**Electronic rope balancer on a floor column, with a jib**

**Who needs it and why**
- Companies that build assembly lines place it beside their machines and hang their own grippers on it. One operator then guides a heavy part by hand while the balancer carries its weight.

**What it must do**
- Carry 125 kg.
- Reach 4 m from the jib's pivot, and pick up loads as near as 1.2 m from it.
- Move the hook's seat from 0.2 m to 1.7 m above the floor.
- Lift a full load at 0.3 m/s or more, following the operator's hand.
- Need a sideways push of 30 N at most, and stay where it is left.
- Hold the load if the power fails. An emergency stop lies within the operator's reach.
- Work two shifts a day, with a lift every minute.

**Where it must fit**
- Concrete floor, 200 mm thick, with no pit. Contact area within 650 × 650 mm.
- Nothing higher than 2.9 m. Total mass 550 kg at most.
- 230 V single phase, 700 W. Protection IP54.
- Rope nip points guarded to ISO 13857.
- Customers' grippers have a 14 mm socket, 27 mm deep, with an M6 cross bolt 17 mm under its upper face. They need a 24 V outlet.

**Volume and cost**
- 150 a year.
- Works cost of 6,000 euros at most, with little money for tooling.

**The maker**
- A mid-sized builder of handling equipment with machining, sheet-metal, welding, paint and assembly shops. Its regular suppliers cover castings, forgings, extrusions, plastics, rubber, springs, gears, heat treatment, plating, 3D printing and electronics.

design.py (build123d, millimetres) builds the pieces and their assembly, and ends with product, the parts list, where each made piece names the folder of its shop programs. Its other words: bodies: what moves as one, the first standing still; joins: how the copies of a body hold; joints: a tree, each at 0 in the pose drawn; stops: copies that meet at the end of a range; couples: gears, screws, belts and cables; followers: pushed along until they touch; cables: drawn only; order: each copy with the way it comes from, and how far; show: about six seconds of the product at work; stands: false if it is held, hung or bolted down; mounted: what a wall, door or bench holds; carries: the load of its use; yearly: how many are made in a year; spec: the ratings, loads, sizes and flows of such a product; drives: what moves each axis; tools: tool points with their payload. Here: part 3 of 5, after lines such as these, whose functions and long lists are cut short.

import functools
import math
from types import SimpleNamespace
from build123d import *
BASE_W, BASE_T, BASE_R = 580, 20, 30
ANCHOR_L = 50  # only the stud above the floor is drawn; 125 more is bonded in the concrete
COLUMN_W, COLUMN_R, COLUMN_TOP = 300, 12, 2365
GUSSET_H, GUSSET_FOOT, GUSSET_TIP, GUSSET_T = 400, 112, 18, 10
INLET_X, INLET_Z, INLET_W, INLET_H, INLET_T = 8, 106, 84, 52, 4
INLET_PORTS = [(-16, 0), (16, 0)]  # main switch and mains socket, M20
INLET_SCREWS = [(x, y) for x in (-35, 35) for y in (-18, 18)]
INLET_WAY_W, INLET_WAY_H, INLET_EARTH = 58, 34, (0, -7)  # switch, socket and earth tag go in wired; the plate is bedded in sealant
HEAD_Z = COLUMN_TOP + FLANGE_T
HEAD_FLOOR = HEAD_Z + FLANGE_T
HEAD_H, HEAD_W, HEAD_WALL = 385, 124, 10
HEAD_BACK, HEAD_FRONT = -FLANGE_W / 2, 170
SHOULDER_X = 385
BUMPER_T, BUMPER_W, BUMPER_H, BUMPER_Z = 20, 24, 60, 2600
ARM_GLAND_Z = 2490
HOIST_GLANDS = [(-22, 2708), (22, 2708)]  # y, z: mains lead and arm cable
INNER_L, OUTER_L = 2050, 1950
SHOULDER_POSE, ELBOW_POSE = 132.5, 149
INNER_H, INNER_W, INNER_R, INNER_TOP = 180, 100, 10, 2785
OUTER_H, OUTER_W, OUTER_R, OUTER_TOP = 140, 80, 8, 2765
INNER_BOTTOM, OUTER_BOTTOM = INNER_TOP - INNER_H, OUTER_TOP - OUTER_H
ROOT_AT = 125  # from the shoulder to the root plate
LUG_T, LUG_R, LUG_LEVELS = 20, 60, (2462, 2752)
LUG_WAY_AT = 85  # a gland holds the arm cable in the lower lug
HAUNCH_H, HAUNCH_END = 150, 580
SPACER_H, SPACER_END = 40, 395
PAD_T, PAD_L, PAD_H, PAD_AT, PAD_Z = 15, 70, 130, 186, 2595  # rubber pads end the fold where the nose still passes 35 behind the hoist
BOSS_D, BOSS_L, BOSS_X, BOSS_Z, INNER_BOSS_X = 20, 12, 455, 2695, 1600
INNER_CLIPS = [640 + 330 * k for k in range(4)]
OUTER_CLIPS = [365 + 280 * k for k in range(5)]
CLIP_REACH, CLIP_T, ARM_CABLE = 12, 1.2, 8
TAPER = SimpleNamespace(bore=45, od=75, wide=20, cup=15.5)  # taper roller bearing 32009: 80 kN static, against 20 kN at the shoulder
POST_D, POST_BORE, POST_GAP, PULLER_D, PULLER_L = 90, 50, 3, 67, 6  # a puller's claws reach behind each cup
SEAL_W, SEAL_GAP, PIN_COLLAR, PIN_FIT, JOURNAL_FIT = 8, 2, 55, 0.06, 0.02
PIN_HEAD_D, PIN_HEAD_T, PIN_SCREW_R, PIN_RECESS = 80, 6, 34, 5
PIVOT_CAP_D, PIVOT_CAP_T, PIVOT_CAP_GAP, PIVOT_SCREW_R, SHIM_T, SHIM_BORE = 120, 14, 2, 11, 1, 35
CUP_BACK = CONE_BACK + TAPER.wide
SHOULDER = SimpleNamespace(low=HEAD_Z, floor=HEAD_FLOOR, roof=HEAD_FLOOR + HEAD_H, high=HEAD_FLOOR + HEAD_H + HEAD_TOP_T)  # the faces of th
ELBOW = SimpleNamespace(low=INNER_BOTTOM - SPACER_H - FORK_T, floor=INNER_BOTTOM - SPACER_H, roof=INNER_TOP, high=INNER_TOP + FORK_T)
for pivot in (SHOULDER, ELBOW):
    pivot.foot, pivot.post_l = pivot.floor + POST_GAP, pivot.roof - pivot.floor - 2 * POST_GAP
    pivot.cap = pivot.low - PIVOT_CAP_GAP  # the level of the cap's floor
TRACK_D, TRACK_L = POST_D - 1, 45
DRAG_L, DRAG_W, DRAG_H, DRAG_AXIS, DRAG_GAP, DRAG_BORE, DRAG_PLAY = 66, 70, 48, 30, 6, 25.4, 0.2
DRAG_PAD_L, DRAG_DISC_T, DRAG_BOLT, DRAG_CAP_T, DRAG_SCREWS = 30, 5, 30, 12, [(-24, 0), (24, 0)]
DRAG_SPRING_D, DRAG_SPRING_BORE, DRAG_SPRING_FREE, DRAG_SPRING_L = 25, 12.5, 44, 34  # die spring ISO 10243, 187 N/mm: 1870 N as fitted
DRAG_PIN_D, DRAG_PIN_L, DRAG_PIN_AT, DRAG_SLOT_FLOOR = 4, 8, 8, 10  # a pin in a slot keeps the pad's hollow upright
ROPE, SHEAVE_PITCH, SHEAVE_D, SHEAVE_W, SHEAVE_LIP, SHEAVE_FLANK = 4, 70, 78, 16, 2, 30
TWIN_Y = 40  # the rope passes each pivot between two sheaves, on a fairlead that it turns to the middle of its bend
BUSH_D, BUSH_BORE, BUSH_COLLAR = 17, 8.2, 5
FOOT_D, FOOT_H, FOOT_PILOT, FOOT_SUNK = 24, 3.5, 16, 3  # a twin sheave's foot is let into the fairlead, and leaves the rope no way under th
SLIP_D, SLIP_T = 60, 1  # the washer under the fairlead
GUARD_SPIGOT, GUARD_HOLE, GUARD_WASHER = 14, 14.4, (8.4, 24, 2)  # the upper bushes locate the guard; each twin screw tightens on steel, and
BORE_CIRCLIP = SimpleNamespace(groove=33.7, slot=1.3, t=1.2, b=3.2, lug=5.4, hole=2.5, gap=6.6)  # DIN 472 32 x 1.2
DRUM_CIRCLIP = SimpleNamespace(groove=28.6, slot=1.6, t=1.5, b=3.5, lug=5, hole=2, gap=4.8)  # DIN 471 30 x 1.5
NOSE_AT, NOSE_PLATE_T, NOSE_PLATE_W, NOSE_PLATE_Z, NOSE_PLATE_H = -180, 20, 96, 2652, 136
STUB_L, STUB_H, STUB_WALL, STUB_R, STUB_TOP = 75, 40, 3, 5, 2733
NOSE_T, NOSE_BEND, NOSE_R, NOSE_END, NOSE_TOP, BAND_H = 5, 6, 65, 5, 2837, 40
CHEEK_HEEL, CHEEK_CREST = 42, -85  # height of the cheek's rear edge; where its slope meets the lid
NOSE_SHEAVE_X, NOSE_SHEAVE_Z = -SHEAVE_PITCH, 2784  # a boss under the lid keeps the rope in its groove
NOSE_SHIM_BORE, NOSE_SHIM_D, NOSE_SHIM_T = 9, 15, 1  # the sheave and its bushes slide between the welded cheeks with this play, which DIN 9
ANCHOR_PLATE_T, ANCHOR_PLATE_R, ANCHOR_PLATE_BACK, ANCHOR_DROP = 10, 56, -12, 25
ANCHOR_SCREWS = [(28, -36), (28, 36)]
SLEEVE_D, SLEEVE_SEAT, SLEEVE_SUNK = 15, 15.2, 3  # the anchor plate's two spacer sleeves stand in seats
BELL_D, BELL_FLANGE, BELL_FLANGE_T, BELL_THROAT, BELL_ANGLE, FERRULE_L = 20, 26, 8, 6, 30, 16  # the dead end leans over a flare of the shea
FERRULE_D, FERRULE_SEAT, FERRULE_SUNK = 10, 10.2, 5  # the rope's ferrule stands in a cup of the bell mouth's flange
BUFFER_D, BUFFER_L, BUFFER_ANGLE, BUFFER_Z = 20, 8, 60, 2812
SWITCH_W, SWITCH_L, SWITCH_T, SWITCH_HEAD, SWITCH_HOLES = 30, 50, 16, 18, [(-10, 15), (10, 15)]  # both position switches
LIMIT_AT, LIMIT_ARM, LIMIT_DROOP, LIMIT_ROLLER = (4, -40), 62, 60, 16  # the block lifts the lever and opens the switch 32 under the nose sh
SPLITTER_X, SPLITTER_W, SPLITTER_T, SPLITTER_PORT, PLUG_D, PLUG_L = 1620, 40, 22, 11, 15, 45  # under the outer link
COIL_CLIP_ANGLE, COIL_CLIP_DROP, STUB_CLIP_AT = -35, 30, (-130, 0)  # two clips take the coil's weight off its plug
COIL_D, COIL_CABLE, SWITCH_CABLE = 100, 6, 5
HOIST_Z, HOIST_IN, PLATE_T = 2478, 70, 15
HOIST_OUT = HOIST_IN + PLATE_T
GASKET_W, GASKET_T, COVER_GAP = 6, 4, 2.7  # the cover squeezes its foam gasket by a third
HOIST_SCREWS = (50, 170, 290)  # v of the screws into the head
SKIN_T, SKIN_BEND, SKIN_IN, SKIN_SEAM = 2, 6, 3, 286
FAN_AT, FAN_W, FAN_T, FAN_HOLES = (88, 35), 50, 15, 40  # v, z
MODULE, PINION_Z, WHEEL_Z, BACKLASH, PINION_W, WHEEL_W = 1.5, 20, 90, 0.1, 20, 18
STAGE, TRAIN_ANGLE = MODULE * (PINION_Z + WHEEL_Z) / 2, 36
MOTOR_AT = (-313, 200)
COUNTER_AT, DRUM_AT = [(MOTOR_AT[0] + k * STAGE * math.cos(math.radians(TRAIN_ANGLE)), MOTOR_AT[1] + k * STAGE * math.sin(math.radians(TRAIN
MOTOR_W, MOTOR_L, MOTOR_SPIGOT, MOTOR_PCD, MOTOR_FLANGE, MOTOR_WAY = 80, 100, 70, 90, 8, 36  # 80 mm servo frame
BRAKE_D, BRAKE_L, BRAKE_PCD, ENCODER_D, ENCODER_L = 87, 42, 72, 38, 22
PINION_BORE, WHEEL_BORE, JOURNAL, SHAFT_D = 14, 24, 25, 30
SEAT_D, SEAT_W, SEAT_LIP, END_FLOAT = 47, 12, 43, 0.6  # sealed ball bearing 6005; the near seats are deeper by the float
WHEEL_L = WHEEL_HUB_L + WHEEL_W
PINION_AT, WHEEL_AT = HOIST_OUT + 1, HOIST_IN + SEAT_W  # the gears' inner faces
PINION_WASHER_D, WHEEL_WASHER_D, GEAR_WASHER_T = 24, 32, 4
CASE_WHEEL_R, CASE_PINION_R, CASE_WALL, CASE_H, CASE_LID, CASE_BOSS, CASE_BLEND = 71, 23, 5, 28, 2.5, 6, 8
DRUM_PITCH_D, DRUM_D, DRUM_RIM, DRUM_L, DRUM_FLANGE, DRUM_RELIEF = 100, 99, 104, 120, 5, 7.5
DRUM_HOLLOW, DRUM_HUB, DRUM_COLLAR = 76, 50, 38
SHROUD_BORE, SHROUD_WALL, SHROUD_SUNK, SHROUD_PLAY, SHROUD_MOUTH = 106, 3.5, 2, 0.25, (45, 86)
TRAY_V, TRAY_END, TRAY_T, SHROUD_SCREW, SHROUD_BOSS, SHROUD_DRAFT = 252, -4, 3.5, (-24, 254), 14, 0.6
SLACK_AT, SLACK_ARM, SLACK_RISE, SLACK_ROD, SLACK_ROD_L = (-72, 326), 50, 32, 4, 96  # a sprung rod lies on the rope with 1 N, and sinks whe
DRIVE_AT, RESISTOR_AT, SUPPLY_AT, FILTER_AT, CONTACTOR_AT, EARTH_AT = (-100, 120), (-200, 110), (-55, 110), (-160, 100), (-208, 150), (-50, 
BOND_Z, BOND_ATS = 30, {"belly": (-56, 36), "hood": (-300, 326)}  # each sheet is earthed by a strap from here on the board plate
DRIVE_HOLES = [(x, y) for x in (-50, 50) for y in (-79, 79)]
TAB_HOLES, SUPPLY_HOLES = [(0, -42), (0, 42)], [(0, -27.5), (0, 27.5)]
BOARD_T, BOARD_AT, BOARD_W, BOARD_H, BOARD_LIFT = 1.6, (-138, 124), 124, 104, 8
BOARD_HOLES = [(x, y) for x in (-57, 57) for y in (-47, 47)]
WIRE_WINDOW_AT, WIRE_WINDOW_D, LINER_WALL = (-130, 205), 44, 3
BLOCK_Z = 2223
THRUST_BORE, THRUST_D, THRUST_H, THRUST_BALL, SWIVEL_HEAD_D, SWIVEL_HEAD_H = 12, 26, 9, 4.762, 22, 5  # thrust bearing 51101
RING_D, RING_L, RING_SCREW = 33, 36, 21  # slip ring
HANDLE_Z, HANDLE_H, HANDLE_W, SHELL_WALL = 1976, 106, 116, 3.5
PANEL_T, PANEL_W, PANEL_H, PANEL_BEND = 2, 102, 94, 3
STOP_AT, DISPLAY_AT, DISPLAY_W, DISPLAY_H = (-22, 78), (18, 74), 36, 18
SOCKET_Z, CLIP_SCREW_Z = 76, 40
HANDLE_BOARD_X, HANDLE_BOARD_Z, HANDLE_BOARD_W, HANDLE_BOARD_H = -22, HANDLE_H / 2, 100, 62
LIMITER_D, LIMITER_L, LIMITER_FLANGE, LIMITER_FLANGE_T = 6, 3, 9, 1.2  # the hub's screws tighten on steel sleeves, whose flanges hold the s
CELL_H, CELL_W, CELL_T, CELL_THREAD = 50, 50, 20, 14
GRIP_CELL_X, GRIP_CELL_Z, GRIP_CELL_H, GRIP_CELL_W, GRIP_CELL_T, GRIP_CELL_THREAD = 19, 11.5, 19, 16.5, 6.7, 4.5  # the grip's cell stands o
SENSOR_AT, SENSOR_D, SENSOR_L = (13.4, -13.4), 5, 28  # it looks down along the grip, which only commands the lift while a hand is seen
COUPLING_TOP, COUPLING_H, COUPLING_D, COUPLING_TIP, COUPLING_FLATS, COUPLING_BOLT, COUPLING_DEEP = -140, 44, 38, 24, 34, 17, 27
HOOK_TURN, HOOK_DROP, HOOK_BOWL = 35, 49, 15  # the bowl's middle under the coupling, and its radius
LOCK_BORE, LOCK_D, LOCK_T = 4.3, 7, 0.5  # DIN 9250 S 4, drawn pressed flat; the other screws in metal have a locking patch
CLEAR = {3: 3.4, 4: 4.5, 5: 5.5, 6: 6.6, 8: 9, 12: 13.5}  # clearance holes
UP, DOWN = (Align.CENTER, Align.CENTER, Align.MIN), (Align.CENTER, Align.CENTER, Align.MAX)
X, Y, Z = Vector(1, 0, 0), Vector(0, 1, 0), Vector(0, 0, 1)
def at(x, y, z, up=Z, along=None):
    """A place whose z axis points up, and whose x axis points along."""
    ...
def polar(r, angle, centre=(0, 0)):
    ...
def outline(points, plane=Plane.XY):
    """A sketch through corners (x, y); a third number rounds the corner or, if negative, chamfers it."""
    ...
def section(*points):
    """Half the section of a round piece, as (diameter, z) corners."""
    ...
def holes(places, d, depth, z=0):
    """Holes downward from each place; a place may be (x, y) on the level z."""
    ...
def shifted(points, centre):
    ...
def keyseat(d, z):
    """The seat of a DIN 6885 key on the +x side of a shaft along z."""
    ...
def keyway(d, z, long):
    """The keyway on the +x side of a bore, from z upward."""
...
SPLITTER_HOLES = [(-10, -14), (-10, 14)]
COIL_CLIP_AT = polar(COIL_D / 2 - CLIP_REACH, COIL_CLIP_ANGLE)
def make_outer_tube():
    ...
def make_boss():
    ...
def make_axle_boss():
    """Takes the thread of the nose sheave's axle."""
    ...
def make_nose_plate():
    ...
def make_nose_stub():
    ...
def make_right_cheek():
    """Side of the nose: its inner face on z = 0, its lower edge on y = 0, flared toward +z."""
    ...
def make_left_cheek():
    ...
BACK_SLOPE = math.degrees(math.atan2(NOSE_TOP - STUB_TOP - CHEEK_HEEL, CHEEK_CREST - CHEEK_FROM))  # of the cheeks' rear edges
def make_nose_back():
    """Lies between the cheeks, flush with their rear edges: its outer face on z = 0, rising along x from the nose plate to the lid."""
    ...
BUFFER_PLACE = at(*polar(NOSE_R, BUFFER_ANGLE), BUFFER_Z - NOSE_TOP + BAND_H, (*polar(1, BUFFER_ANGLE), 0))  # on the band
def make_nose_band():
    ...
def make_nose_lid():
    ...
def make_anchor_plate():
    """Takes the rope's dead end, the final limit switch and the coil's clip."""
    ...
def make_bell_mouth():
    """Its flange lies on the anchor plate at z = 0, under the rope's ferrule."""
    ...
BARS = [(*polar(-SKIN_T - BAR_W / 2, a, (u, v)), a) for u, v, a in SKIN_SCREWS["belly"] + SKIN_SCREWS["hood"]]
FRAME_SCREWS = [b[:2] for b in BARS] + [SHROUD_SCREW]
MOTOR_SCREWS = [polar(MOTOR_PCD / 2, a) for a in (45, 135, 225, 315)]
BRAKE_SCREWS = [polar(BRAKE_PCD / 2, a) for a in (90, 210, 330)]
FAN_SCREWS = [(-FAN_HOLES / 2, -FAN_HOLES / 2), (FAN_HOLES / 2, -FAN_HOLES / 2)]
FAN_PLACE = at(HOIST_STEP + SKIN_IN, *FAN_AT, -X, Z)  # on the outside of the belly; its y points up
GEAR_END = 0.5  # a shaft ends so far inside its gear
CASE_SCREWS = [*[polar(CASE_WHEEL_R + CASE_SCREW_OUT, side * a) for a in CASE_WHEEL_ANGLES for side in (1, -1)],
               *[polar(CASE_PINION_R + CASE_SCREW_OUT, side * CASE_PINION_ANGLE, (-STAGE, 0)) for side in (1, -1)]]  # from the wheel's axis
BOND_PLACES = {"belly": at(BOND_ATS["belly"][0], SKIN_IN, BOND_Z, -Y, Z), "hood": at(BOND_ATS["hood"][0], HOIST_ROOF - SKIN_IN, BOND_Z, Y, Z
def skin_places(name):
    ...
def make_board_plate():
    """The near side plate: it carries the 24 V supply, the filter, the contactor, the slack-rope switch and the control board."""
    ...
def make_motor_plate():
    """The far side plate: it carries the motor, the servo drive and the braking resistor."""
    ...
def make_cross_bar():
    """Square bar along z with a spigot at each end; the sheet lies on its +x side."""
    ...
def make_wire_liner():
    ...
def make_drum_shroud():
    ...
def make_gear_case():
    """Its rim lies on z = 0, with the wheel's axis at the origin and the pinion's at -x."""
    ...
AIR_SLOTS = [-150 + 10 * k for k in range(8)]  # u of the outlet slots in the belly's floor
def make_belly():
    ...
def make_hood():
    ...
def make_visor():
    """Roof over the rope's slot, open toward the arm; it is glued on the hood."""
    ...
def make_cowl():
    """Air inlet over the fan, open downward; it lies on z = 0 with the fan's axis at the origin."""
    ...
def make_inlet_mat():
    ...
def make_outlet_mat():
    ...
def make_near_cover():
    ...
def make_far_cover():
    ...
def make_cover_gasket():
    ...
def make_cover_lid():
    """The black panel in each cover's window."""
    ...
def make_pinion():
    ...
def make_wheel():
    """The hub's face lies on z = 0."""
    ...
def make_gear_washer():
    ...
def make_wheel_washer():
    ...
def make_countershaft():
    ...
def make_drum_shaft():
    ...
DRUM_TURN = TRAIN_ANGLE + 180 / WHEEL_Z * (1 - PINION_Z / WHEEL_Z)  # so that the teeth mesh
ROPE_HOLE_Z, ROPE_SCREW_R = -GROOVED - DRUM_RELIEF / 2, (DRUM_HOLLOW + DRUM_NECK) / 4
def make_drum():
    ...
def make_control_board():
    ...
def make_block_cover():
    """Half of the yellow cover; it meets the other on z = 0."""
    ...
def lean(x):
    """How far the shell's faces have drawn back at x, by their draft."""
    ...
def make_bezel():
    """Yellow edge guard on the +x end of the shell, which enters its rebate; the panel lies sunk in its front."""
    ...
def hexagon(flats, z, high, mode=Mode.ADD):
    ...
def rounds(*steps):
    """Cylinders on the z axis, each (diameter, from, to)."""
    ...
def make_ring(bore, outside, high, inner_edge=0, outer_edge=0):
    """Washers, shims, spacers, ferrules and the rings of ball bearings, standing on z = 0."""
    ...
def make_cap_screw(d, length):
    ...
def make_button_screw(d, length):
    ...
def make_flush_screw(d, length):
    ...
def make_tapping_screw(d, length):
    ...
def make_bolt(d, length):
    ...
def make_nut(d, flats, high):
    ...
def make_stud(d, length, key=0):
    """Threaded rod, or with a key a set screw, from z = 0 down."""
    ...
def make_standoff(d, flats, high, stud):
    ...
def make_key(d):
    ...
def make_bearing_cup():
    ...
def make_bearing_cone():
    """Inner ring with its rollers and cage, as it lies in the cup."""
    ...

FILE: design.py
def make_shaft_seal():
    """Its open side, at z = 0, faces out of the post."""
    lip = PIN_COLLAR - PIN_FIT
    with BuildPart() as seal:
        revolve(section((TAPER.od, 0, -0.5), (TAPER.od, SEAL_W), (lip + 3, SEAL_W), (lip, 2.5), (lip + 3, 0.5), (lip + 6, 0.5),
                        (lip + 6, SEAL_W - 2), (TAPER.od - 5, SEAL_W - 2), (TAPER.od - 5, 0)), Axis.Z)
    return seal.part


def make_grease_nipple():
    with BuildPart() as nipple:
        revolve(section((0, -5.5), (6, -5.5, -0.6), (6, 3), (4.9, 4.4), (4.9, 5.8), (6.5, 6.8), (6.5, 7.9), (3.2, 10.5), (0, 10.5)), Axis.Z)
        hexagon(7, 0, 3)
        Hole(1)
    return nipple.part


def make_buffer():
    with BuildPart() as buffer:
        revolve(section((0, -NOSE_T), (5, -NOSE_T, -0.5), (5, 0), (BUFFER_D, 0), (BUFFER_D, BUFFER_L, 2), (0, BUFFER_L)), Axis.Z)
    return buffer.part


def make_circlip(size, side):
    """Sprung into its groove, from z = 0 up, with its gap at -y; side is 1 on a shaft and -1 in a bore."""
    floor = size.groove / 2
    turn = math.degrees(math.asin((size.gap / 2 + size.hole) / (floor + side * size.lug / 2)))
    lugs = [polar(floor + side * size.lug / 2, -90 + a) for a in (-turn, turn)]
    with BuildPart() as ring:
        with BuildSketch():
            if side < 0:
                Circle(floor)
            with Locations((0, 0.2 * side * size.b)):  # it thins toward its lugs
                Circle(floor + 0.8 * side * size.b, mode=Mode.ADD if side > 0 else Mode.SUBTRACT)
            with Locations(*lugs):
                Circle(size.lug / 2)
                Circle(size.hole / 2, mode=Mode.SUBTRACT)
            Circle(floor, mode=Mode.SUBTRACT if side > 0 else Mode.INTERSECT)
            Rectangle(size.gap, size.groove, align=(Align.CENTER, Align.MAX), mode=Mode.SUBTRACT)
        extrude(amount=size.t)
    return ring.part


@functools.cache
def make_spring_pin(d, length):
    with BuildPart() as pin:
        add(make_ring(0.6 * d, d, length, 0, -0.4))
        Box(d, 0.4, length, align=(Align.MIN, Align.CENTER, Align.MIN), mode=Mode.SUBTRACT)
    return pin.part


@functools.cache
def make_insert(d, length):
    with BuildPart() as insert:
        Cylinder((d + 1) / 2, length, align=DOWN)
        Hole(d / 2)
    return insert.part


def make_hub_sleeve():
    """Flanged compression limiter; its flange lies on z = 0."""
    with BuildPart() as sleeve:
        revolve(section((CLEAR[4], -LIMITER_L), (LIMITER_D, -LIMITER_L, -0.2), (LIMITER_D, 0), (LIMITER_FLANGE, 0), (LIMITER_FLANGE, LIMITER_FLANGE_T), (CLEAR[4], LIMITER_FLANGE_T)), Axis.Z)
    return sleeve.part


@functools.cache
def make_gland():
    """Cable gland M16 x 1.5."""
    with BuildPart() as gland:
        revolve(section((0, -8), (16, -8), (16, 5.5), (21, 5.5), (21, 25, 4), (0, 25)), Axis.Z)
        hexagon(19, 0, 3.5)
        Hole(ARM_CABLE / 2)
    return gland.part


@functools.cache
def make_clip(d=ARM_CABLE):
    """Nylon P-clip on z = 0, with its screw at the origin and the cable along x."""
    r = d / 2 + CLIP_T
    with BuildPart() as clip:
        with BuildSketch(Plane.YZ):
            with Locations((CLIP_REACH, r)):
                Circle(r)
            with Locations((-6, 0)):
                Rectangle(CLIP_REACH + 6, 2 * CLIP_T, align=Align.MIN)
            with Locations((CLIP_REACH, r)):
                Circle(d / 2, mode=Mode.SUBTRACT)
        extrude(amount=6, both=True)
        Hole(2.15)
    return clip.part


def make_mains_socket():
    with BuildPart() as socket:
        rounds((20, -18, 0), (22, 0, 22))
        hexagon(25, 0, 5)
        holes([(0, 0)], 17, 14, 22)
        with PolarLocations(4.5, 3):
            Cylinder(1, 19, align=UP)
    return socket.part


def make_main_switch():
    with BuildPart() as switch:
        rounds((20, -28, 0), (25, 0, 5))
        Box(6, 20, 14, align=UP)
    return switch.part


SWITCH_END = SWITCH_HEAD / 2 + SWITCH_L + 6  # where its lead leaves
LIMIT_SHAFT = at(SWITCH_HEAD / 2, 0, SWITCH_HEAD / 2, X, Y)  # the limit switch's head is turned to the side
SLACK_SHAFT = Pos(0, 0, SWITCH_HEAD)


def make_position_switch(shaft):
    """It lies on z = 0, with its head at the origin and its body toward +y."""
    with BuildPart() as switch:
        Box(SWITCH_HEAD, SWITCH_HEAD, SWITCH_HEAD, align=UP)
        with Locations((0, SWITCH_HEAD / 2 + SWITCH_L / 2)):
            Box(SWITCH_W, SWITCH_L, SWITCH_T, align=UP)
        with Locations(at(0, SWITCH_END, SWITCH_T / 2, Y)):
            Cylinder(5, 6, align=DOWN)
        holes(SWITCH_HOLES, 4.3, SWITCH_T, SWITCH_T)
        holes([shaft], 6.1, 12)
    return switch.part


def make_lever(long, out, tip_d, tip_from, tip_to):
    """A position switch's lever along x, so far out on its shaft, with a roller or rod at its tip."""
    with BuildPart() as lever:
        rounds((6, -12, 0.3), (12, 0.3, out + 3))
        with BuildSketch(Plane.XY.offset(out)):
            with Locations((long / 2, 0)):
                SlotCenterToCenter(long, 8)
        extrude(amount=3)
        with Locations((long, 0, tip_from)):
            Cylinder(tip_d / 2, tip_to - tip_from, align=UP)
    return lever.part

SPLITTER_PORTS = [at(-SPLITTER_W / 2, 0, SPLITTER_T / 2, -X), *[at(SPLITTER_W / 2, side * SPLITTER_PORT, SPLITTER_T / 2, X) for side in (1, -1)]]  # arm, coil, limit switch


def make_splitter():
    """Y splitter with three M12 sockets."""
    with BuildPart() as splitter:
        Box(SPLITTER_W, SPLITTER_W, SPLITTER_T, align=UP)
        fillet(splitter.edges().filter_by(Axis.Z), 2)
        holes(SPLITTER_PORTS, 12, 9)
        holes(SPLITTER_HOLES, CLEAR[4], SPLITTER_T, SPLITTER_T)
    return splitter.part


def make_plug():
    """Straight M12 plug, moulded on its cable; its nut meets the socket at z = 0."""
    with BuildPart() as plug:
        revolve(section((0, -8), (12, -8, -0.6), (12, 0), (PLUG_D, 0, -0.5), (PLUG_D, 11, -0.5), (13, 11), (13, 26), (10, PLUG_L - 8), (0, PLUG_L - 8)), Axis.Z)
    return plug.part


def make_motor_stator():
    """Its flange lies on z = 0, the body above it."""
    with BuildPart() as stator:
        with BuildSketch():
            RectangleRounded(MOTOR_W, MOTOR_W, 8)
        extrude(amount=MOTOR_L)
        holes([polar(MOTOR_PCD / 2 + 4, a) for a in (45, 135, 225, 315)], 19, MOTOR_L - MOTOR_FLANGE, MOTOR_L)
        rounds((MOTOR_SPIGOT - 0.02, -3, 0))
        with Locations((MOTOR_W / 2, 0, MOTOR_L - 24)):  # power socket
            Box(14, 24, 20, align=(Align.MIN, Align.CENTER, Align.CENTER))
        holes(MOTOR_SCREWS, CLEAR[5], MOTOR_FLANGE, MOTOR_FLANGE)
        holes(BRAKE_SCREWS, 4, 11, MOTOR_L)
        holes([(0, 0)], 17.1, MOTOR_L + 3, MOTOR_L)
        holes([(0, 0)], 45, MOTOR_L - 36, MOTOR_L - 18)
    return stator.part


def make_motor_rotor():
    seat, end = HOIST_IN - PINION_AT, HOIST_IN - PINION_AT - PINION_W + GEAR_END
    with BuildPart() as rotor:
        rounds((PINION_BORE - 0.02, end, seat), (17, seat, MOTOR_L + 6), (44, 19, MOTOR_L - 19), (PINION_BORE - 0.02, 0, MOTOR_L + 30), (8, 0, MOTOR_L + BRAKE_L + 18))
        keyseat(PINION_BORE, seat - PINION_W / 2)
        keyseat(PINION_BORE, MOTOR_L + 16)
        holes([at(0, 0, end, -Z)], 5, 12)
    return rotor.part


def make_brake_body():
    """Flange, armature and magnet of the spring-applied brake, on z = 0."""
    with BuildPart() as body:
        revolve(section((25, 0), (BRAKE_D, 0), (BRAKE_D, 6), (25, 6)), Axis.Z)
        revolve(section((25, 12.2), (BRAKE_D - 1, 12.2), (BRAKE_D - 1, 17), (BRAKE_D - 4, 17), (BRAKE_D - 4, 17.4), (BRAKE_D, 17.4), (BRAKE_D, BRAKE_L, -1), (25, BRAKE_L)), Axis.Z)
        with Locations(*BRAKE_SCREWS):
            Cylinder(4, 14, align=UP)
        holes(BRAKE_SCREWS, 4.3, BRAKE_L, BRAKE_L)
        holes([(-23, 0), (23, 0)], 3, 8, BRAKE_L)
    return body.part


def make_brake_disc():
    with BuildPart() as disc:
        rounds((62, 6.1, 12.1), (24, 6, 26))
        Hole(PINION_BORE / 2)
        keyway(PINION_BORE, 6, 20)
    return disc.part


def make_encoder_case():
    with BuildPart() as case:
        rounds((ENCODER_D, 0, ENCODER_L))
        with BuildSketch():
            SlotCenterToCenter(46, 9)
        extrude(amount=1.5)
        holes([(0, 0)], 14.1, ENCODER_L - 2, ENCODER_L - 2)
        holes([(0, 0)], 32, 4, 14)
        holes([(-23, 0), (23, 0)], 3.2, 1.5, 1.5)
    return case.part


def make_encoder_disc():
    with BuildPart() as disc:
        rounds((14, 0.5, 18), (30, 11.5, 12.5))
        Hole(4)
    return disc.part


def make_servo_drive():
    with BuildPart() as drive:
        Box(126, 170, 3, align=UP)
        Box(126, 146, 48, align=UP)
        with Locations((-30, 78, 28), (30, 78, 28), (0, -78, 28)):  # plugs: motor, signals, mains
            Box(28, 10, 14)
        holes(DRIVE_HOLES, CLEAR[4], 3, 3)
    return drive.part


def make_tabbed_unit(wide, high):
    """Mains filter, contactor or braking resistor, with a tab at each end."""
    with BuildPart() as unit:
        Box(wide - 10, 94, 2, align=UP)
        Box(wide, 70, high, align=UP)
        holes(TAB_HOLES, CLEAR[4], 2, 2)
    return unit.part


def make_supply():
    with BuildPart() as supply:
        Box(82, 99, 30, align=UP)
        with Locations((0, 49.5, 30)):  # room over the terminals
            Box(60, 28, 24, mode=Mode.SUBTRACT)
        holes(SUPPLY_HOLES, 3, 6, 6)
    return supply.part


def make_fan():
    with BuildPart() as fan:
        with BuildSketch():
            RectangleRounded(FAN_W, FAN_W, 3)
            Circle(FAN_W / 2 - 2, mode=Mode.SUBTRACT)
        extrude(amount=FAN_T)
        rounds((24, 0, FAN_T))
        with PolarLocations(FAN_W / 4 + 5, 4):
            Box(14, 3, 2, align=UP)
        with GridLocations(FAN_HOLES, FAN_HOLES, 2, 2):
            Hole(CLEAR[3] / 2)
    return fan.part


def make_earth_tag():
    with BuildPart() as tag:
        rounds((9, 0, 1))
        with Locations((4, 0, 0)):
            Box(5, 4, 1, align=(Align.MIN, Align.CENTER, Align.MIN))
        with Locations((8, 0, 0)):
            Box(9, 4, 4, align=(Align.MIN, Align.CENTER, Align.MIN))
        Hole(2.15)
    return tag.part


def make_slip_ring_stator():
    with BuildPart() as stator:
        rounds((RING_D, 0, RING_L))
        with BuildSketch():
            SlotCenterToCenter(2 * RING_SCREW, 10)
        extrude(amount=2)
        Hole(10.1)
        holes([(-RING_SCREW, 0), (RING_SCREW, 0)], CLEAR[4], 2, 2)
    return stator.part


def make_slip_ring_rotor():
    with BuildPart() as rotor:
        rounds((20, 1, RING_L + 1), (26, RING_L + 0.5, RING_L + 9))
        Hole(THRUST_BORE / 2)
        holes([at(13, 0, RING_L + 5, X)], 4, 10)
    return rotor.part


def make_thrust_washer(bore, outside):
    """Its back lies on z = 0."""
    with BuildPart() as washer:
        Cylinder(outside / 2, (THRUST_H - 0.55 * THRUST_BALL) / 2, align=UP)
        Hole(bore / 2)
        fillet(washer.edges().group_by(Axis.Z)[0], 0.3)
        with Locations((0, 0, THRUST_H / 2 + 0.02 * THRUST_BALL - 0.02)):
            Torus((THRUST_BORE + THRUST_D) / 4, 0.52 * THRUST_BALL, mode=Mode.SUBTRACT)
    return washer.part


def make_thrust_balls():
    track = (THRUST_BORE + THRUST_D) / 4
    with BuildPart() as balls:
        Cylinder(track + 0.58 * THRUST_BALL, 0.35 * THRUST_BALL)
        Hole(track - 0.58 * THRUST_BALL)
        with PolarLocations(track, 11):
            Sphere(THRUST_BALL / 2)
    return balls.part


def make_weight_cell():
    """S-shaped load cell on z = 0, tapped M12 at both ends."""
    with BuildPart() as cell:
        Box(CELL_T, CELL_W, CELL_H, align=UP)
        with Locations((0, -6, CELL_THREAD + 3), (0, 6, CELL_H - CELL_THREAD - 3)):
            Box(CELL_T, CELL_W - 12, 3, mode=Mode.SUBTRACT)
        holes([at(CELL_T / 2, 0, CELL_H / 2, X)], 9, CELL_T)
        holes([at(0, 0, 0, -Z), at(0, 0, CELL_H)], 12, CELL_THREAD + 2)
    return cell.part


def make_grip_cell():
    """Miniature S-shaped load cell on z = 0, tapped M3 at both ends; its slits close under an overload."""
    with BuildPart() as cell:
        Box(GRIP_CELL_T, GRIP_CELL_W, GRIP_CELL_H, align=UP)
        with Locations((0, -2, GRIP_CELL_THREAD + 1), (0, 2, GRIP_CELL_H - GRIP_CELL_THREAD - 1)):
            Box(GRIP_CELL_T, GRIP_CELL_W - 4, 0.3, mode=Mode.SUBTRACT)
        holes([at(0, 0, 0, -Z), at(0, 0, GRIP_CELL_H)], 3, GRIP_CELL_THREAD)
    return cell.part


def make_hand_sensor():
    """Its lens lies on z = 0 and looks down."""
    with BuildPart() as sensor:
        rounds((SENSOR_D, 0, SENSOR_L - 4), (4.2, 0, SENSOR_L))
        holes([at(0, 0, 0, -Z)], 3.5, 0.3)
    return sensor.part


def make_lead_grommet():
    """Its flange lies on z = 0."""
    with BuildPart() as grommet:
        revolve(section((4, -3), (10, -3), (10, 0), (14, 0), (14, 1.5, -0.5), (4, 1.5)), Axis.Z)
    return grommet.part


def make_stop_button():
    with BuildPart() as button:
        revolve(section((0, -32), (16, -32), (16, 0), (20, 0), (20, 3), (12, 3), (12, 7), (24, 7), (24, 16, 5), (0, 16)), Axis.Z)
    return button.part


def make_key_button():
    with BuildPart() as button:
        revolve(section((0, -20), (12, -20), (12, 0), (17, 0), (17, 2.5, -0.8), (11, 2.5), (11, 4, 1), (0, 4)), Axis.Z)
    return button.part


def make_tool_socket():
    """Gripper socket under its cap."""
    with BuildPart() as socket:
        revolve(section((0, -18), (16, -18), (16, 0), (28, 0), (28, 5, 2), (0, 5)), Axis.Z)
    return socket.part


def make_display():
    """Its rim lies on the panel's back at z = 0."""
    with BuildPart() as display:
        Box(DISPLAY_W + 8, DISPLAY_H + 8, 7, align=DOWN)
        Box(DISPLAY_W - 0.5, DISPLAY_H - 0.5, PANEL_T, align=UP)
    return display.part


LATCH_PIN, HOOK_TIP = (8, -10), (33, 14 - HOOK_DROP)
HOOK_SECTIONS = [  # x, z, the way it runs, depth in the hook's plane, thickness
    (0, -3, 270, 17, 16), (-3, -14, 245, 16, 15), (-13, -27, 230, 17, 14),
    *[(*polar(HOOK_BOWL + deep / 2, a, (0, -HOOK_DROP)), a + 90, deep, thick) for a, deep, thick in ((165, 19, 15), (200, 21, 16), (235, 23, 16), (270, 23, 15), (305, 19, 14), (340, 14, 12))],
    (26, 2 - HOOK_DROP, 62, 10, 9), (*HOOK_TIP, 55, 4, 4)]


def make_hook():
    """Forged shank hook in the xz plane; its collar lies under z = 0."""
    with BuildPart() as hook:
        for x, z, way, deep, thick in HOOK_SECTIONS:
            ahead = Vector(polar(1, way)[0], 0, polar(1, way)[1])
            with BuildSketch(Plane((x, 0, z), Y, ahead)):
                Ellipse(thick / 2, deep / 2)
        loft()
        rounds((20, -5, 0), (12, 0, 15))
        with Locations((LATCH_PIN[0] - 2, 0, LATCH_PIN[1] + 0.5)):
            Box(11, 6, 9)
        holes([at(LATCH_PIN[0], 3, LATCH_PIN[1], Y)], 3.1, 6)
    return hook.part


def make_latch():
    """The hook's sprung safety latch with its rivet, shut."""
    x, z = LATCH_PIN
    with BuildPart() as latch:
        extrude(outline([(x - 2.5, z + 3), (x + 6, z + 3), (x + 18.5, z - 27.5), (x + 15, z - 29), (x + 1, z - 8)], Plane.XZ), amount=4.3, both=True)
        extrude(outline([(x - 9, z + 4), (x + 4.5, z + 4), (x + 17.5, z - 28.5), (x - 9, z - 40)], Plane.XZ), amount=3.3, both=True, mode=Mode.SUBTRACT)
        with Locations(at(x, 0, z, Y)):
            Cylinder(1.5, 8.6)
    return latch.part


# ================================================================ places
WORLD = Location()
SHOULDER.frame = Pos(SHOULDER_X, 0, 0)
ARM = SHOULDER.frame * Rot(0, 0, SHOULDER_POSE)
ELBOW.frame = ARM * Pos(INNER_L, 0, 0)
FOREARM = ELBOW.frame * Rot(0, 0, ELBOW_POSE)
TIP = FOREARM * Pos(OUTER_L, 0, 0)
BLOCK, HANDLE = TIP * Pos(0, 0, BLOCK_Z), TIP * Pos(0, 0, HANDLE_Z)
COUPLING = HANDLE * Pos(0, 0, COUPLING_TOP) * Rot(0, 0, HOOK_TURN)
HOOK = COUPLING * Pos(0, 0, -COUPLING_H)
INLET = at(INLET_X, -COLUMN_W / 2, INLET_Z, -Y, X)
HOIST = at(HEAD_BACK, 0, HOIST_Z, -Y, X)
FLIP = Rot(180, 0, 0)
for pivot, link, pose, nipple in ((SHOULDER, ARM, SHOULDER_POSE, 90), (ELBOW, FOREARM, ELBOW_POSE, 0)):
    pivot.post = link * Pos(0, 0, pivot.foot) * Rot(0, 0, nipple)
    pivot.ends = [pivot.post * FLIP, pivot.post * Pos(0, 0, pivot.post_l)]  # facing out of the post
    pivot.pin, pivot.under = pivot.frame * Pos(0, 0, pivot.high), pivot.frame * Pos(0, 0, pivot.cap)
    pivot.fairlead = pivot.pin * Pos(0, 0, PIN_HEAD_T) * Rot(0, 0, pose / 2)
    pivot.drag = pivot.frame * at(-TRACK_D / 2, 0, pivot.floor + DRAG_AXIS, X, Y)  # where the brake's pad meets the post
PIVOTS, POST_ENDS = [SHOULDER, ELBOW], SHOULDER.ends + ELBOW.ends
FAIRLEADS = [SHOULDER.fairlead, ELBOW.fairlead]
GUARDS = [place * Pos(0, 0, FAIRLEAD_TOP + FOOT_H + 5) for place in FAIRLEADS]
TWINS = [place * Pos(0, y, 0) for place in GUARDS for y in (TWIN_Y, -TWIN_Y)]
NOSE_SHEAVE, BLOCK_SHEAVE = TIP * at(NOSE_SHEAVE_X, 0, NOSE_SHEAVE_Z, Y, X), BLOCK * at(0, 0, 0, Y, X)
SHEAVES = [*TWINS, NOSE_SHEAVE, BLOCK_SHEAVE]
DRAGS = [SHOULDER.drag, ELBOW.drag]
ANCHOR_Z = NOSE_TOP - ANCHOR_DROP - ANCHOR_PLATE_T
CLIPS = [*[ARM * at(x, CLIP_REACH, INNER_BOTTOM, -Z, X) for x in INNER_CLIPS], *[FOREARM * at(x, CLIP_REACH, OUTER_BOTTOM, -Z, X) for x in OUTER_CLIPS]]
HANDLE_CLIP = HANDLE * at(0, SHELL_WALL - HANDLE_W / 2 - lean(-6), CLIP_SCREW_Z, Y, Z)
COIL_CLIPS = [TIP * at(*STUB_CLIP_AT, STUB_TOP - STUB_H, -Z, X), TIP * at(*COIL_CLIP_AT, ANCHOR_Z - COIL_CLIP_DROP, -Z, (*polar(1, COIL_CLIP_ANGLE + 90), 0))]
SPLITTER = FOREARM * at(SPLITTER_X, 0, OUTER_BOTTOM, -Z, X)
BELL = TIP * Pos(SHEAVE_PITCH / 2, 0, NOSE_TOP - ANCHOR_DROP)
LIMIT_SWITCH, SLACK_SWITCH = TIP * at(*LIMIT_AT, ANCHOR_Z, -Z, -X), HOIST * at(*SLACK_AT, HOIST_IN, -Z, X)
LIMIT_LEVER, SLACK_LEVER = LIMIT_SWITCH * LIMIT_SHAFT * Rot(0, 0, LIMIT_DROOP), SLACK_SWITCH * SLACK_SHAFT * Rot(0, 0, 180 + SLACK_RISE)
MOTOR = HOIST * Pos(*MOTOR_AT, -HOIST_IN)
ROTOR = MOTOR * Rot(0, 0, TRAIN_ANGLE)
COUNTER = HOIST * Pos(*COUNTER_AT, 0) * Rot(0, 0, TRAIN_ANGLE + 180 / WHEEL_Z)
DRUM = HOIST * Pos(*DRUM_AT, 0) * Rot(0, 0, DRUM_TURN)
GEARS = [(ROTOR * Pos(0, 0, HOIST_IN - PINION_AT) * FLIP, PINION_W), (COUNTER * Pos(0, 0, PINION_AT), PINION_W),
         (COUNTER * Pos(0, 0, -WHEEL_AT) * FLIP, WHEEL_L), (DRUM * Pos(0, 0, WHEEL_AT), WHEEL_L)]
CASES = [HOIST * Pos(*DRUM_AT, HOIST_OUT) * Rot(0, 0, TRAIN_ANGLE), HOIST * Pos(*COUNTER_AT, -HOIST_OUT) * Rot(0, 0, TRAIN_ANGLE) * FLIP]
NEAR_IN, FAR_IN = HOIST * Pos(0, 0, HOIST_IN), HOIST * Pos(0, 0, -HOIST_IN)
BONDS = [HOIST * place for place in BOND_PLACES.values()]
BOND_TAGS = [NEAR_IN * Pos(u, v, 0) * Rot(0, 0, turn) * FLIP for (u, v), turn in zip(BOND_ATS.values(), (-90, 90))]
UNIT_SEATS = [*[FAR_IN * Pos(u, v, 3) for u, v in shifted(DRIVE_HOLES, DRIVE_AT)], *[FAR_IN * Pos(u, v, 2) for u, v in shifted(TAB_HOLES, RESISTOR_AT)],
              *[NEAR_IN * Pos(u, v, -2) * FLIP for u, v in shifted(TAB_HOLES, FILTER_AT) + shifted(TAB_HOLES, CONTACTOR_AT)]]  # the faces that lock washers lie on
SHEET_SEATS = [HOIST * place for place in skin_places("belly") + skin_places("hood")]
BOND_SEATS, BOND_NUT_SEATS = [tag * Pos(0, 0, 1) for tag in BOND_TAGS], [place * Pos(0, 0, -SKIN_T - 1) * FLIP for place in BONDS]
EARTH_SEAT, INLET_EARTH_SEAT = NEAR_IN * Pos(*EARTH_AT, -1) * FLIP, INLET * Pos(*INLET_EARTH, -1) * FLIP
ON_LOCK = Pos(0, 0, LOCK_T)
HOIST_BEARINGS = [HOIST * Pos(*c, z) for c in (COUNTER_AT, DRUM_AT) for z in (HOIST_IN, -HOIST_IN - SEAT_W)]
CONTROL_BOARD = HOIST * Pos(*BOARD_AT, HOIST_OUT + BOARD_LIFT)
HANDLE_BOARD = HANDLE * at(HANDLE_BOARD_X - BOARD_T, 0, HANDLE_BOARD_Z, X, Y)
ENDS = [HANDLE, HANDLE * Rot(0, 0, 180)]
BLOCK_SIDES = [BLOCK * at(0, 0, 0, Y, -X), BLOCK * at(0, 0, 0, -Y, X)]


def both_sides(points, z):
    """Places on the near and then the far side of the hoist, facing out."""
    return [HOIST * at(u, v, side * z, side * Z, X) for side in (1, -1) for u, v in points]


def spot(frame, x=0, y=0, z=0):
    return [round(c, 2) for c in (frame * Pos(x, y, z)).position]


def way(frame, direction=Z):
    return [round(c, 6) for c in (frame * Pos(direction)).position - frame.position]


def stop_angle(back, out, half):
    """How far a link, half wide, turns until its side meets a corner that lies back from its pivot and out to the side."""
    return 180 - math.degrees(math.atan2(out, back) + math.asin(half / math.hypot(back, out)))


SWING = stop_angle(SHOULDER_X - HEAD_FRONT - BUMPER_T, HEAD_W / 2, INNER_W / 2)
FOLD = stop_angle(PAD_AT, INNER_W / 2 + PAD_T, OUTER_W / 2)
LIFT_PER_DEGREE = math.pi * DRUM_PITCH_D / 360 / 2  # two falls


if __name__ == "__main__":
    gusset, head_side, lug, fork_plate, bumper, fold_pad = make_gusset(), make_head_side(), make_lug(), make_fork_plate(), make_bumper(), make_fold_pad()
    cup, cone, seal, nipple, twin_foot, gear_case, plug = make_bearing_cup(), make_bearing_cone(), make_shaft_seal(), make_grease_nipple(), make_twin_foot(), make_gear_case(), make_plug()
    drag_block, drag_pad, drag_disc, drag_cap, sheave, boss = make_drag_block(), make_drag_pad(), make_drag_disc(), make_drag_cap(), make_sheave(), make_boss()
    fairlead, fairlead_pin, fairlead_washer, cover_gasket = make_fairlead(), make_fairlead_pin(), make_fairlead_washer(), make_cover_gasket()
    twin_bush, twin_guard, block_bush, block_cover, bore_circlip = make_twin_bush(), make_twin_guard(), make_block_bush(), make_block_cover(), make_circlip(BORE_CIRCLIP, -1)
    cross_bar, pinion, wheel, gear_washer, cover_lid, bezel = make_cross_bar(), make_pinion(), make_wheel(), make_gear_washer(), make_cover_lid(), make_bezel()
    wheel_washer, earth_tag, lock_washer, hub_sleeve = make_wheel_washer(), make_earth_tag(), make_ring(LOCK_BORE, LOCK_D, LOCK_T), make_hub_sleeve()
    drag_end, cap_end = DRAG_PAD_L + DRAG_SPRING_L + DRAG_DISC_T, DRAG_GAP + DRAG_L + DRAG_CAP_T
    assembly = Compound(children=[
        make_base_plate(),  # Base plate-1
        at(0, 0, BASE_T, -X, Z) * make_column(),  # Column-1
        *[Rot(0, 0, a) * at(COLUMN_CORNER, GUSSET_T / 2, BASE_T, -Y, X) * gusset for a in (45, 135, 225, 315)],  # Gusset
        Pos(0, 0, COLUMN_TOP) * make_column_flange(),  # Column flange-1
        *[Pos(x, y, ANCHOR_L) * make_stud(16, ANCHOR_L) for x, y in ANCHORS],  # Anchor stud
        *[Pos(x, y, BASE_T) * make_ring(17, 30, 3) for x, y in ANCHORS],  # Anchor washer
        *[Pos(x, y, BASE_T + 3) * make_nut(16, 24, 14.8) for x, y in ANCHORS],  # Anchor nut
        INLET * make_inlet_plate(),  # Inlet plate-1
        *[INLET * Pos(x, y, INLET_T) * make_button_screw(5, 10) for x, y in INLET_SCREWS],  # Inlet screw
        INLET * Pos(*INLET_PORTS[0], INLET_T) * make_main_switch(),  # Main switch-1
        INLET * Pos(*INLET_PORTS[1], INLET_T) * make_mains_socket(),  # Mains socket-1
        INLET * Pos(*INLET_EARTH, 0) * Rot(0, 0, 90) * FLIP * earth_tag,  # Earth tag-2
        INLET_EARTH_SEAT * ON_LOCK * make_button_screw(4, 5),  # Inlet earth screw-1

        Pos(0, 0, HEAD_Z) * make_head_base(),  # Head base-1
        *[at(HEAD_BACK + HEAD_WALL, y, HEAD_FLOOR, -Y, X) * head_side for y in (HEAD_WALL - HEAD_W / 2, HEAD_W / 2)],  # Head side
        at(HEAD_FRONT - HEAD_WALL, 0, HEAD_FLOOR, X, Y) * make_head_front(),  # Head front-1
        at(HEAD_BACK, 0, HEAD_FLOOR, X, Y) * make_head_back(),  # Head back-1
        Pos(0, 0, HEAD_FLOOR + HEAD_H) * make_head_top(),  # Head top-1
        *[Pos(x, y, HEAD_FLOOR + 2.5) * make_bolt(12, 60) for x, y in FLANGE_BOLTS],  # Head bolt
        *[Pos(x, y, z) * make_ring(13, 24, 2.5) for z in (HEAD_FLOOR, COLUMN_TOP - 2.5) for x, y in FLANGE_BOLTS],  # Head washer
        *[Pos(x, y, COLUMN_TOP - 2.5) * FLIP * make_nut(12, 18, 10.8) for x, y in FLANGE_BOLTS],  # Head nut
        *[at(HEAD_FRONT, side * (HEAD_W - BUMPER_W) / 2, BUMPER_Z, X, Y) * bumper for side in (1, -1)],  # Bumper
        at(HEAD_FRONT, 0, BUMPER_Z, X, Y) * make_bumper_seat(),  # Bumper seat-1
        at(HEAD_FRONT, 0, ARM_GLAND_Z, X) * make_gland(),  # Gland-1
        *[at(HEAD_BACK, y, z, -X) * make_gland() for y, z in HOIST_GLANDS],  # Gland
        Pos(0, 0, HEAD_Z) * make_gland(),  # Gland-4
        ARM * Pos(LUG_WAY_AT, 0, LUG_LEVELS[0] + LUG_T) * make_gland(),  # Gland-5

        SHOULDER.pin * make_shoulder_pin(),  # Shoulder pin-1
        ELBOW.pin * make_elbow_pin(),  # Elbow pin-1
        *[p.pin * Pos(x, y, PIN_HEAD_T) * make_flush_screw(5, 16) for p in PIVOTS for x, y in PIN_SCREWS],  # Pin screw
        *[end * Pos(0, 0, -CUP_BACK) * cup for end in POST_ENDS],  # Pivot bearing cup
        *[end * Pos(0, 0, -CUP_BACK) * cone for end in POST_ENDS],  # Pivot bearing cone
        *[end * FLIP * seal for end in POST_ENDS],  # Pivot seal
        *[p.under * make_ring(SHIM_BORE, TAPER.bore - 0.2, SHIM_T) for p in PIVOTS],  # Pivot shim
        SHOULDER.under * make_shoulder_cap(),  # Shoulder cap-1
        ELBOW.under * make_elbow_cap(),  # Elbow cap-1
        *[p.under * at(x, y, 6 - PIVOT_CAP_T, -Z) * make_cap_screw(8, 25) for p in PIVOTS for x, y in PIVOT_SCREWS],  # Pivot screw
        *[p.post * at(-POST_D / 2, 0, p.post_l / 2, -X) * nipple for p in PIVOTS],  # Grease nipple
        *[drag * Pos(0, 0, -DRAG_GAP) * drag_block for drag in DRAGS],  # Drag block
        *[drag * at(0, DRAG_SLOT_FLOOR + 0.4, -DRAG_GAP - DRAG_PIN_AT, Y, Z) * make_spring_pin(DRAG_PIN_D, DRAG_PIN_L) for drag in DRAGS],  # Drag pin
        *[drag * drag_pad for drag in DRAGS],  # Drag pad
        *[drag * Pos(0, 0, DRAG_DISC_T - drag_end) * make_ring(DRAG_SPRING_BORE, DRAG_SPRING_D, DRAG_SPRING_L) for drag in DRAGS],  # Drag spring
        *[drag * Pos(0, 0, -drag_end) * drag_disc for drag in DRAGS],  # Drag disc
        *[drag * Pos(0, 0, -DRAG_GAP - DRAG_L) * FLIP * drag_cap for drag in DRAGS],  # Drag cap
        *[drag * Pos(x, y, -cap_end) * FLIP * make_flush_screw(8, 25) for drag in DRAGS for x, y in DRAG_SCREWS],  # Drag cap screw
        *[drag * Pos(0, 0, -drag_end - DRAG_BOLT) * FLIP * make_bolt(12, DRAG_BOLT) for drag in DRAGS],  # Drag bolt
        *[drag * Pos(0, 0, -cap_end) * FLIP * make_nut(12, 18, 6) for drag in DRAGS],  # Drag nut

        *[place * sheave for place in SHEAVES],  # Sheave
        *[place * Pos(0, 0, -5) * make_ring(19, 32, 10, 0, 0.6) for place in SHEAVES],  # Sheave bearing outer ring
        *[place * Pos(0, 0, -5) * make_ring(12, 18.4, 10, 0.6) for place in SHEAVES],  # Sheave bearing inner ring
        *[place * Pos(0, 0, 5) * bore_circlip for place in SHEAVES],  # Sheave circlip
        *[place * FLIP * Pos(0, 0, -5 - BUSH_COLLAR) * twin_bush for place in TWINS],  # Twin bush
        *[place * Pos(0, 0, -5 - FOOT_H) * twin_foot for place in TWINS],  # Twin foot
        *[place * twin_guard for place in GUARDS],  # Twin guard
        *[place * Pos(0, 0, GUARD_TOP) * make_ring(*GUARD_WASHER) for place in TWINS],  # Guard washer
        *[place * Pos(0, 0, GUARD_TOP + GUARD_WASHER[2]) * make_button_screw(8, 35) for place in TWINS],  # Twin screw
        *[place * fairlead_washer for place in FAIRLEADS],  # Fairlead washer
        *[place * Pos(0, 0, SLIP_T) * fairlead for place in FAIRLEADS],  # Fairlead
        *[place * fairlead_pin for place in FAIRLEADS],  # Fairlead pin
        *[place * Pos(0, 0, FAIRLEAD_TOP) * make_flush_screw(8, 30) for place in FAIRLEADS],  # Fairlead screw

        ARM * Pos(0, 0, INNER_TOP - INNER_H / 2) * make_inner_tube(),  # Inner tube-1

        ARM * Pos(0, 0, INNER_BOTTOM - HAUNCH_H / 2) * make_haunch(),  # Haunch-1
        ARM * at(HAUNCH_END - HAUNCH_H / 2, 0, INNER_BOTTOM - HAUNCH_H / 2, X - Z, X + Z) * make_haunch_cap(),  # Haunch cap-1
        ARM * at(ROOT_AT, 0, INNER_BOTTOM - HAUNCH_H, X, Y) * make_root_plate(),  # Root plate-1
        *[ARM * Pos(0, 0, z) * Rot(0, 0, 180) * lug for z in LUG_LEVELS],  # Lug
        SHOULDER.post * make_shoulder_post(),  # Shoulder post-1
        ARM * at(TUBE_TO, 0, ELBOW.floor, X, Y) * make_fork_wall(),  # Fork wall-1
        ARM * at(TUBE_TO, 0, ELBOW.floor + SPACER_H / 2, Z, -X) * make_fork_spacer(),  # Fork spacer-1
        *[ELBOW.frame * Pos(0, 0, z) * fork_plate for z in (ELBOW.low, INNER_TOP)],  # Fork plate
        *[ELBOW.frame * at(-PAD_AT - PAD_L / 2, side * INNER_W / 2, PAD_Z + PAD_H / 2, side * Y, X) * fold_pad for side in (1, -1)],  # Fold pad

        ELBOW.post * make_elbow_post(),  # Elbow post-1
        FOREARM * Pos(0, 0, OUTER_TOP - OUTER_H / 2) * make_outer_tube(),  # Outer tube-1
        FOREARM * at(BOSS_X, -OUTER_W / 2, BOSS_Z, -Y) * boss,  # Boss-1
        TIP * at(NOSE_SHEAVE_X, 0, NOSE_TOP, -Z) * boss,  # Boss-2
        ARM * at(INNER_BOSS_X, INNER_W / 2, BOSS_Z, Y) * boss,  # Boss-3
        TIP * at(NOSE_AT, 0, NOSE_PLATE_Z, X, Y) * make_nose_plate(),  # Nose plate-1
        TIP * Pos(CHEEK_FROM, 0, STUB_TOP - STUB_H / 2) * make_nose_stub(),  # Nose stub-1
        TIP * at(0, NOSE_T - OUTER_W / 2, STUB_TOP, -Y, X) * make_right_cheek(),  # Right cheek-1
        TIP * at(0, OUTER_W / 2 - NOSE_T, STUB_TOP, Y, -X) * make_left_cheek(),  # Left cheek-1
        TIP * Pos(NOSE_END, 0, NOSE_TOP - BAND_H) * make_nose_band(),  # Nose band-1
        TIP * Pos(NOSE_END, 0, NOSE_TOP - BAND_H) * BUFFER_PLACE * make_buffer(),  # Nose buffer-1
        TIP * Pos(0, 0, NOSE_TOP) * make_nose_lid(),  # Nose lid-1
        TIP * Pos(CHEEK_FROM, 0, STUB_TOP + CHEEK_HEEL) * Rot(0, -BACK_SLOPE, 0) * make_nose_back(),  # Nose back-1
        NOSE_SHEAVE * Pos(0, 0, NOSE_T - OUTER_W / 2) * make_axle_boss(),  # Axle boss-1
        NOSE_SHEAVE * Pos(0, 0, -5 - BUSH_COLLAR) * make_short_bush(),  # Short bush-1
        NOSE_SHEAVE * FLIP * Pos(0, 0, NOSE_T + NOSE_SHIM_T - OUTER_W / 2) * make_nose_bush(),  # Nose bush-1
        NOSE_SHEAVE * FLIP * Pos(0, 0, NOSE_T - OUTER_W / 2) * make_ring(NOSE_SHIM_BORE, NOSE_SHIM_D, NOSE_SHIM_T),  # Nose shim-1
        NOSE_SHEAVE * Pos(0, 0, OUTER_W / 2) * make_button_screw(8, 60),  # Nose axle-1
        TIP * Pos(0, 0, ANCHOR_Z) * make_anchor_plate(),  # Anchor plate-1
        *[TIP * Pos(x, y, NOSE_TOP - ANCHOR_DROP - SLEEVE_SUNK) * make_ring(8.4, SLEEVE_D, ANCHOR_DROP + SLEEVE_SUNK) for x, y in ANCHOR_SCREWS],  # Anchor spacer
        *[TIP * Pos(x, y, NOSE_TOP + NOSE_T) * make_button_screw(8, 40) for x, y in ANCHOR_SCREWS],  # Anchor screw
        BELL * make_bell_mouth(),  # Bell mouth-1
        BELL * Pos(0, 0, BELL_FLANGE_T - FERRULE_SUNK) * make_ring(ROPE, FERRULE_D, FERRULE_L),  # Rope ferrule-1
        LIMIT_SWITCH * make_position_switch(LIMIT_SHAFT),  # Limit switch-1
        LIMIT_LEVER * make_lever(LIMIT_ARM, 6.5, LIMIT_ROLLER, 1, 6.5),  # Limit lever-1
        *[place * Pos(x, y, SWITCH_T) * make_cap_screw(4, 25) for place in (LIMIT_SWITCH, SLACK_SWITCH) for x, y in SWITCH_HOLES],  # Switch screw
        SPLITTER * make_splitter(),  # Splitter-1
        *[SPLITTER * Pos(x, y, SPLITTER_T) * make_button_screw(4, 30) for x, y in SPLITTER_HOLES],  # Splitter screw
        *[SPLITTER * port * plug for port in SPLITTER_PORTS],  # Cable plug
        *[place * make_clip() for place in [*CLIPS, HANDLE_CLIP]],  # Cable clip
        *[place * make_clip(COIL_CABLE) for place in COIL_CLIPS],  # Coil clip
        COIL_CLIPS[1] * Pos(0, 0, -COIL_CLIP_DROP) * make_standoff(4, 7, COIL_CLIP_DROP, 8),  # Clip standoff-1
        *[place * Pos(0, 0, 2 * CLIP_T) * make_button_screw(4, 8) for place in CLIPS + COIL_CLIPS],  # Clip screw

        NEAR_IN * make_board_plate(),  # Board plate-1
        FAR_IN * make_motor_plate(),  # Motor plate-1
        NEAR_IN * Pos(*WIRE_WINDOW_AT, 0) * make_wire_liner(),  # Wire liner-1
        *[HOIST * Pos(u, v, 0) * Rot(0, 0, a) * cross_bar for u, v, a in BARS],  # Cross bar
        HOIST * make_drum_shroud(),  # Drum shroud-1
        *[place * make_insert(6, 12) for place in both_sides([SHROUD_SCREW], HOIST_IN - SHROUD_PLAY)],  # Shroud insert
        SLACK_SWITCH * make_position_switch(SLACK_SHAFT),  # Slack switch-1
        SLACK_LEVER * make_lever(SLACK_ARM, 1, SLACK_ROD, 1, SLACK_ROD_L),  # Slack lever-1
        *[place * make_flush_screw(6, 25) for place in both_sides(FRAME_SCREWS, HOIST_OUT)],  # Frame screw
        *[at(HEAD_BACK + HEAD_WALL, side * (HOIST_IN + PLATE_T / 2), HOIST_Z + v, X) * make_cap_screw(8, 30) for v in HOIST_SCREWS for side in (-1, 1)],  # Hoist screw
        MOTOR * make_motor_stator(),  # Motor stator-1
        ROTOR * make_motor_rotor(),  # Motor rotor-1
        *[MOTOR * Pos(x, y, MOTOR_FLANGE) * make_cap_screw(5, 20) for x, y in MOTOR_SCREWS],  # Motor screw
        MOTOR * Pos(0, 0, MOTOR_L) * make_brake_body(),  # Brake body-1
        ROTOR * Pos(0, 0, MOTOR_L) * make_brake_disc(),  # Brake disc-1
        *[MOTOR * Pos(x, y, MOTOR_L + BRAKE_L) * make_cap_screw(4, 50) for x, y in BRAKE_SCREWS],  # Brake screw
        MOTOR * Pos(0, 0, MOTOR_L + BRAKE_L) * make_encoder_case(),  # Encoder case-1
        ROTOR * Pos(0, 0, MOTOR_L + BRAKE_L) * make_encoder_disc(),  # Encoder disc-1
        *[MOTOR * Pos(x, 0, MOTOR_L + BRAKE_L + 1.5) * make_cap_screw(3, 8) for x in (-23, 23)],  # Encoder screw
        COUNTER * make_countershaft(),  # Countershaft-1
        DRUM * make_drum_shaft(),  # Drum shaft-1
        DRUM * make_drum(),  # Drum-1
        DRUM * make_key(SHAFT_D),  # Drum key-1
        DRUM * Pos(0, 0, DRUM_HUB / 2) * make_circlip(DRUM_CIRCLIP, 1),  # Drum circlip-1
        DRUM * at(ROPE_SCREW_R, 0, 1 - DRUM_L / 2, -Z) * make_stud(6, 6, 3),  # Rope screw-1
        *[place * make_ring(32.6, SEAT_D, SEAT_W, 0, 0.6) for place in HOIST_BEARINGS],  # Shaft bearing outer ring
        *[place * make_ring(JOURNAL, 32, SEAT_W, 0.6) for place in HOIST_BEARINGS],  # Shaft bearing inner ring
        *[place * pinion for place, _ in GEARS[:2]],  # Pinion
        *[place * wheel for place, _ in GEARS[2:]],  # Wheel
        *[place * Pos(0, 0, wide / 2) * make_key(PINION_BORE) for place, wide in GEARS[:2]],  # Pinion key
        ROTOR * Pos(0, 0, MOTOR_L + 16) * make_key(PINION_BORE),  # Pinion key-3
        *[place * Pos(0, 0, wide / 2) * make_key(WHEEL_BORE) for place, wide in GEARS[2:]],  # Wheel key
        *[place * Pos(0, 0, wide) * gear_washer for place, wide in GEARS[:2]],  # Gear washer
        *[place * Pos(0, 0, wide) * wheel_washer for place, wide in GEARS[2:]],  # Wheel washer
        *[place * Pos(0, 0, wide + GEAR_WASHER_T) * make_flush_screw(5, 12) for place, wide in GEARS],  # Gear screw
        *[place * gear_case for place in CASES],  # Gear case
        *[place * Pos(x, y, CASE_H) * make_flush_screw(4, 35) for place in CASES for x, y in CASE_SCREWS],  # Case screw
        FAR_IN * Pos(*DRIVE_AT, 0) * make_servo_drive(),  # Servo drive-1
        FAR_IN * Pos(*RESISTOR_AT, 0) * make_tabbed_unit(30, 18),  # Braking resistor-1
        NEAR_IN * Pos(*FILTER_AT, 0) * FLIP * make_tabbed_unit(45, 30),  # Mains filter-1
        NEAR_IN * Pos(*CONTACTOR_AT, 0) * FLIP * make_tabbed_unit(40, 55),  # Contactor-1
        NEAR_IN * Pos(*SUPPLY_AT, 0) * Rot(0, 180, 0) * make_supply(),  # Power supply-1
        NEAR_IN * Pos(*EARTH_AT, 0) * FLIP * earth_tag,  # Earth tag-1
        *[place * earth_tag for place in BOND_TAGS],  # Bond tag
        *[place * Pos(0, 0, -SKIN_T) * FLIP * earth_tag for place in BONDS],  # Bond tag
        *[place * make_button_screw(4, 10) for place in [*[seat * ON_LOCK for seat in BOND_SEATS], *BONDS]],  # Bond screw
        *[seat * ON_LOCK * make_nut(4, 7, 3.2) for seat in BOND_NUT_SEATS],  # Bond nut
        *[seat * ON_LOCK * make_button_screw(4, 12) for seat in UNIT_SEATS],  # Unit screw
        EARTH_SEAT * ON_LOCK * make_button_screw(4, 12),  # Earth screw-1
        *[seat * lock_washer for seat in [*SHEET_SEATS, *UNIT_SEATS, EARTH_SEAT, *BOND_SEATS, *BOND_NUT_SEATS, INLET_EARTH_SEAT]],  # Lock washer
        *[NEAR_IN * Pos(u, v, PLATE_T) * make_flush_screw(3, 20) for u, v in shifted(SUPPLY_HOLES, SUPPLY_AT)],  # Supply screw
        CONTROL_BOARD * make_control_board(),  # Control board-1
        *[CONTROL_BOARD * Pos(x, y, -BOARD_LIFT) * make_standoff(3, 5.5, BOARD_LIFT, 6) for x, y in BOARD_HOLES],  # Board standoff
        *[CONTROL_BOARD * Pos(x, y, BOARD_T) * make_button_screw(3, 6) for x, y in BOARD_HOLES],  # Board screw
        HOIST * make_belly(),  # Belly-1
        HOIST * make_hood(),  # Hood-1
        HOIST * make_visor(),  # Visor-1
        *[seat * ON_LOCK * make_button_screw(4, 12) for seat in SHEET_SEATS],  # Sheet screw
        HOIST * FAN_PLACE * Pos(0, 0, -SKIN_T - FAN_T) * make_fan(),  # Fan-1
        HOIST * FAN_PLACE * make_cowl(),  # Cowl-1
        HOIST * FAN_PLACE * make_inlet_mat(),  # Inlet mat-1
        HOIST * at((AIR_SLOTS[0] + AIR_SLOTS[-1]) / 2, SKIN_IN + SKIN_T, 0, Y, X) * make_outlet_mat(),  # Outlet mat-1
        *[HOIST * FAN_PLACE * Pos(x, y, -SKIN_T - FAN_T) * FLIP * make_tapping_screw(2.9, 25) for x, y in FAN_SCREWS],  # Fan screw
        *[HOIST * Pos(0, 0, z) * cover_gasket for z in (HOIST_OUT, -HOIST_OUT - GASKET_T)],  # Cover gasket
        HOIST * Pos(0, 0, HOIST_OUT) * make_near_cover(),  # Near cover-1
        HOIST * Pos(0, 0, -HOIST_OUT) * make_far_cover(),  # Far cover-1
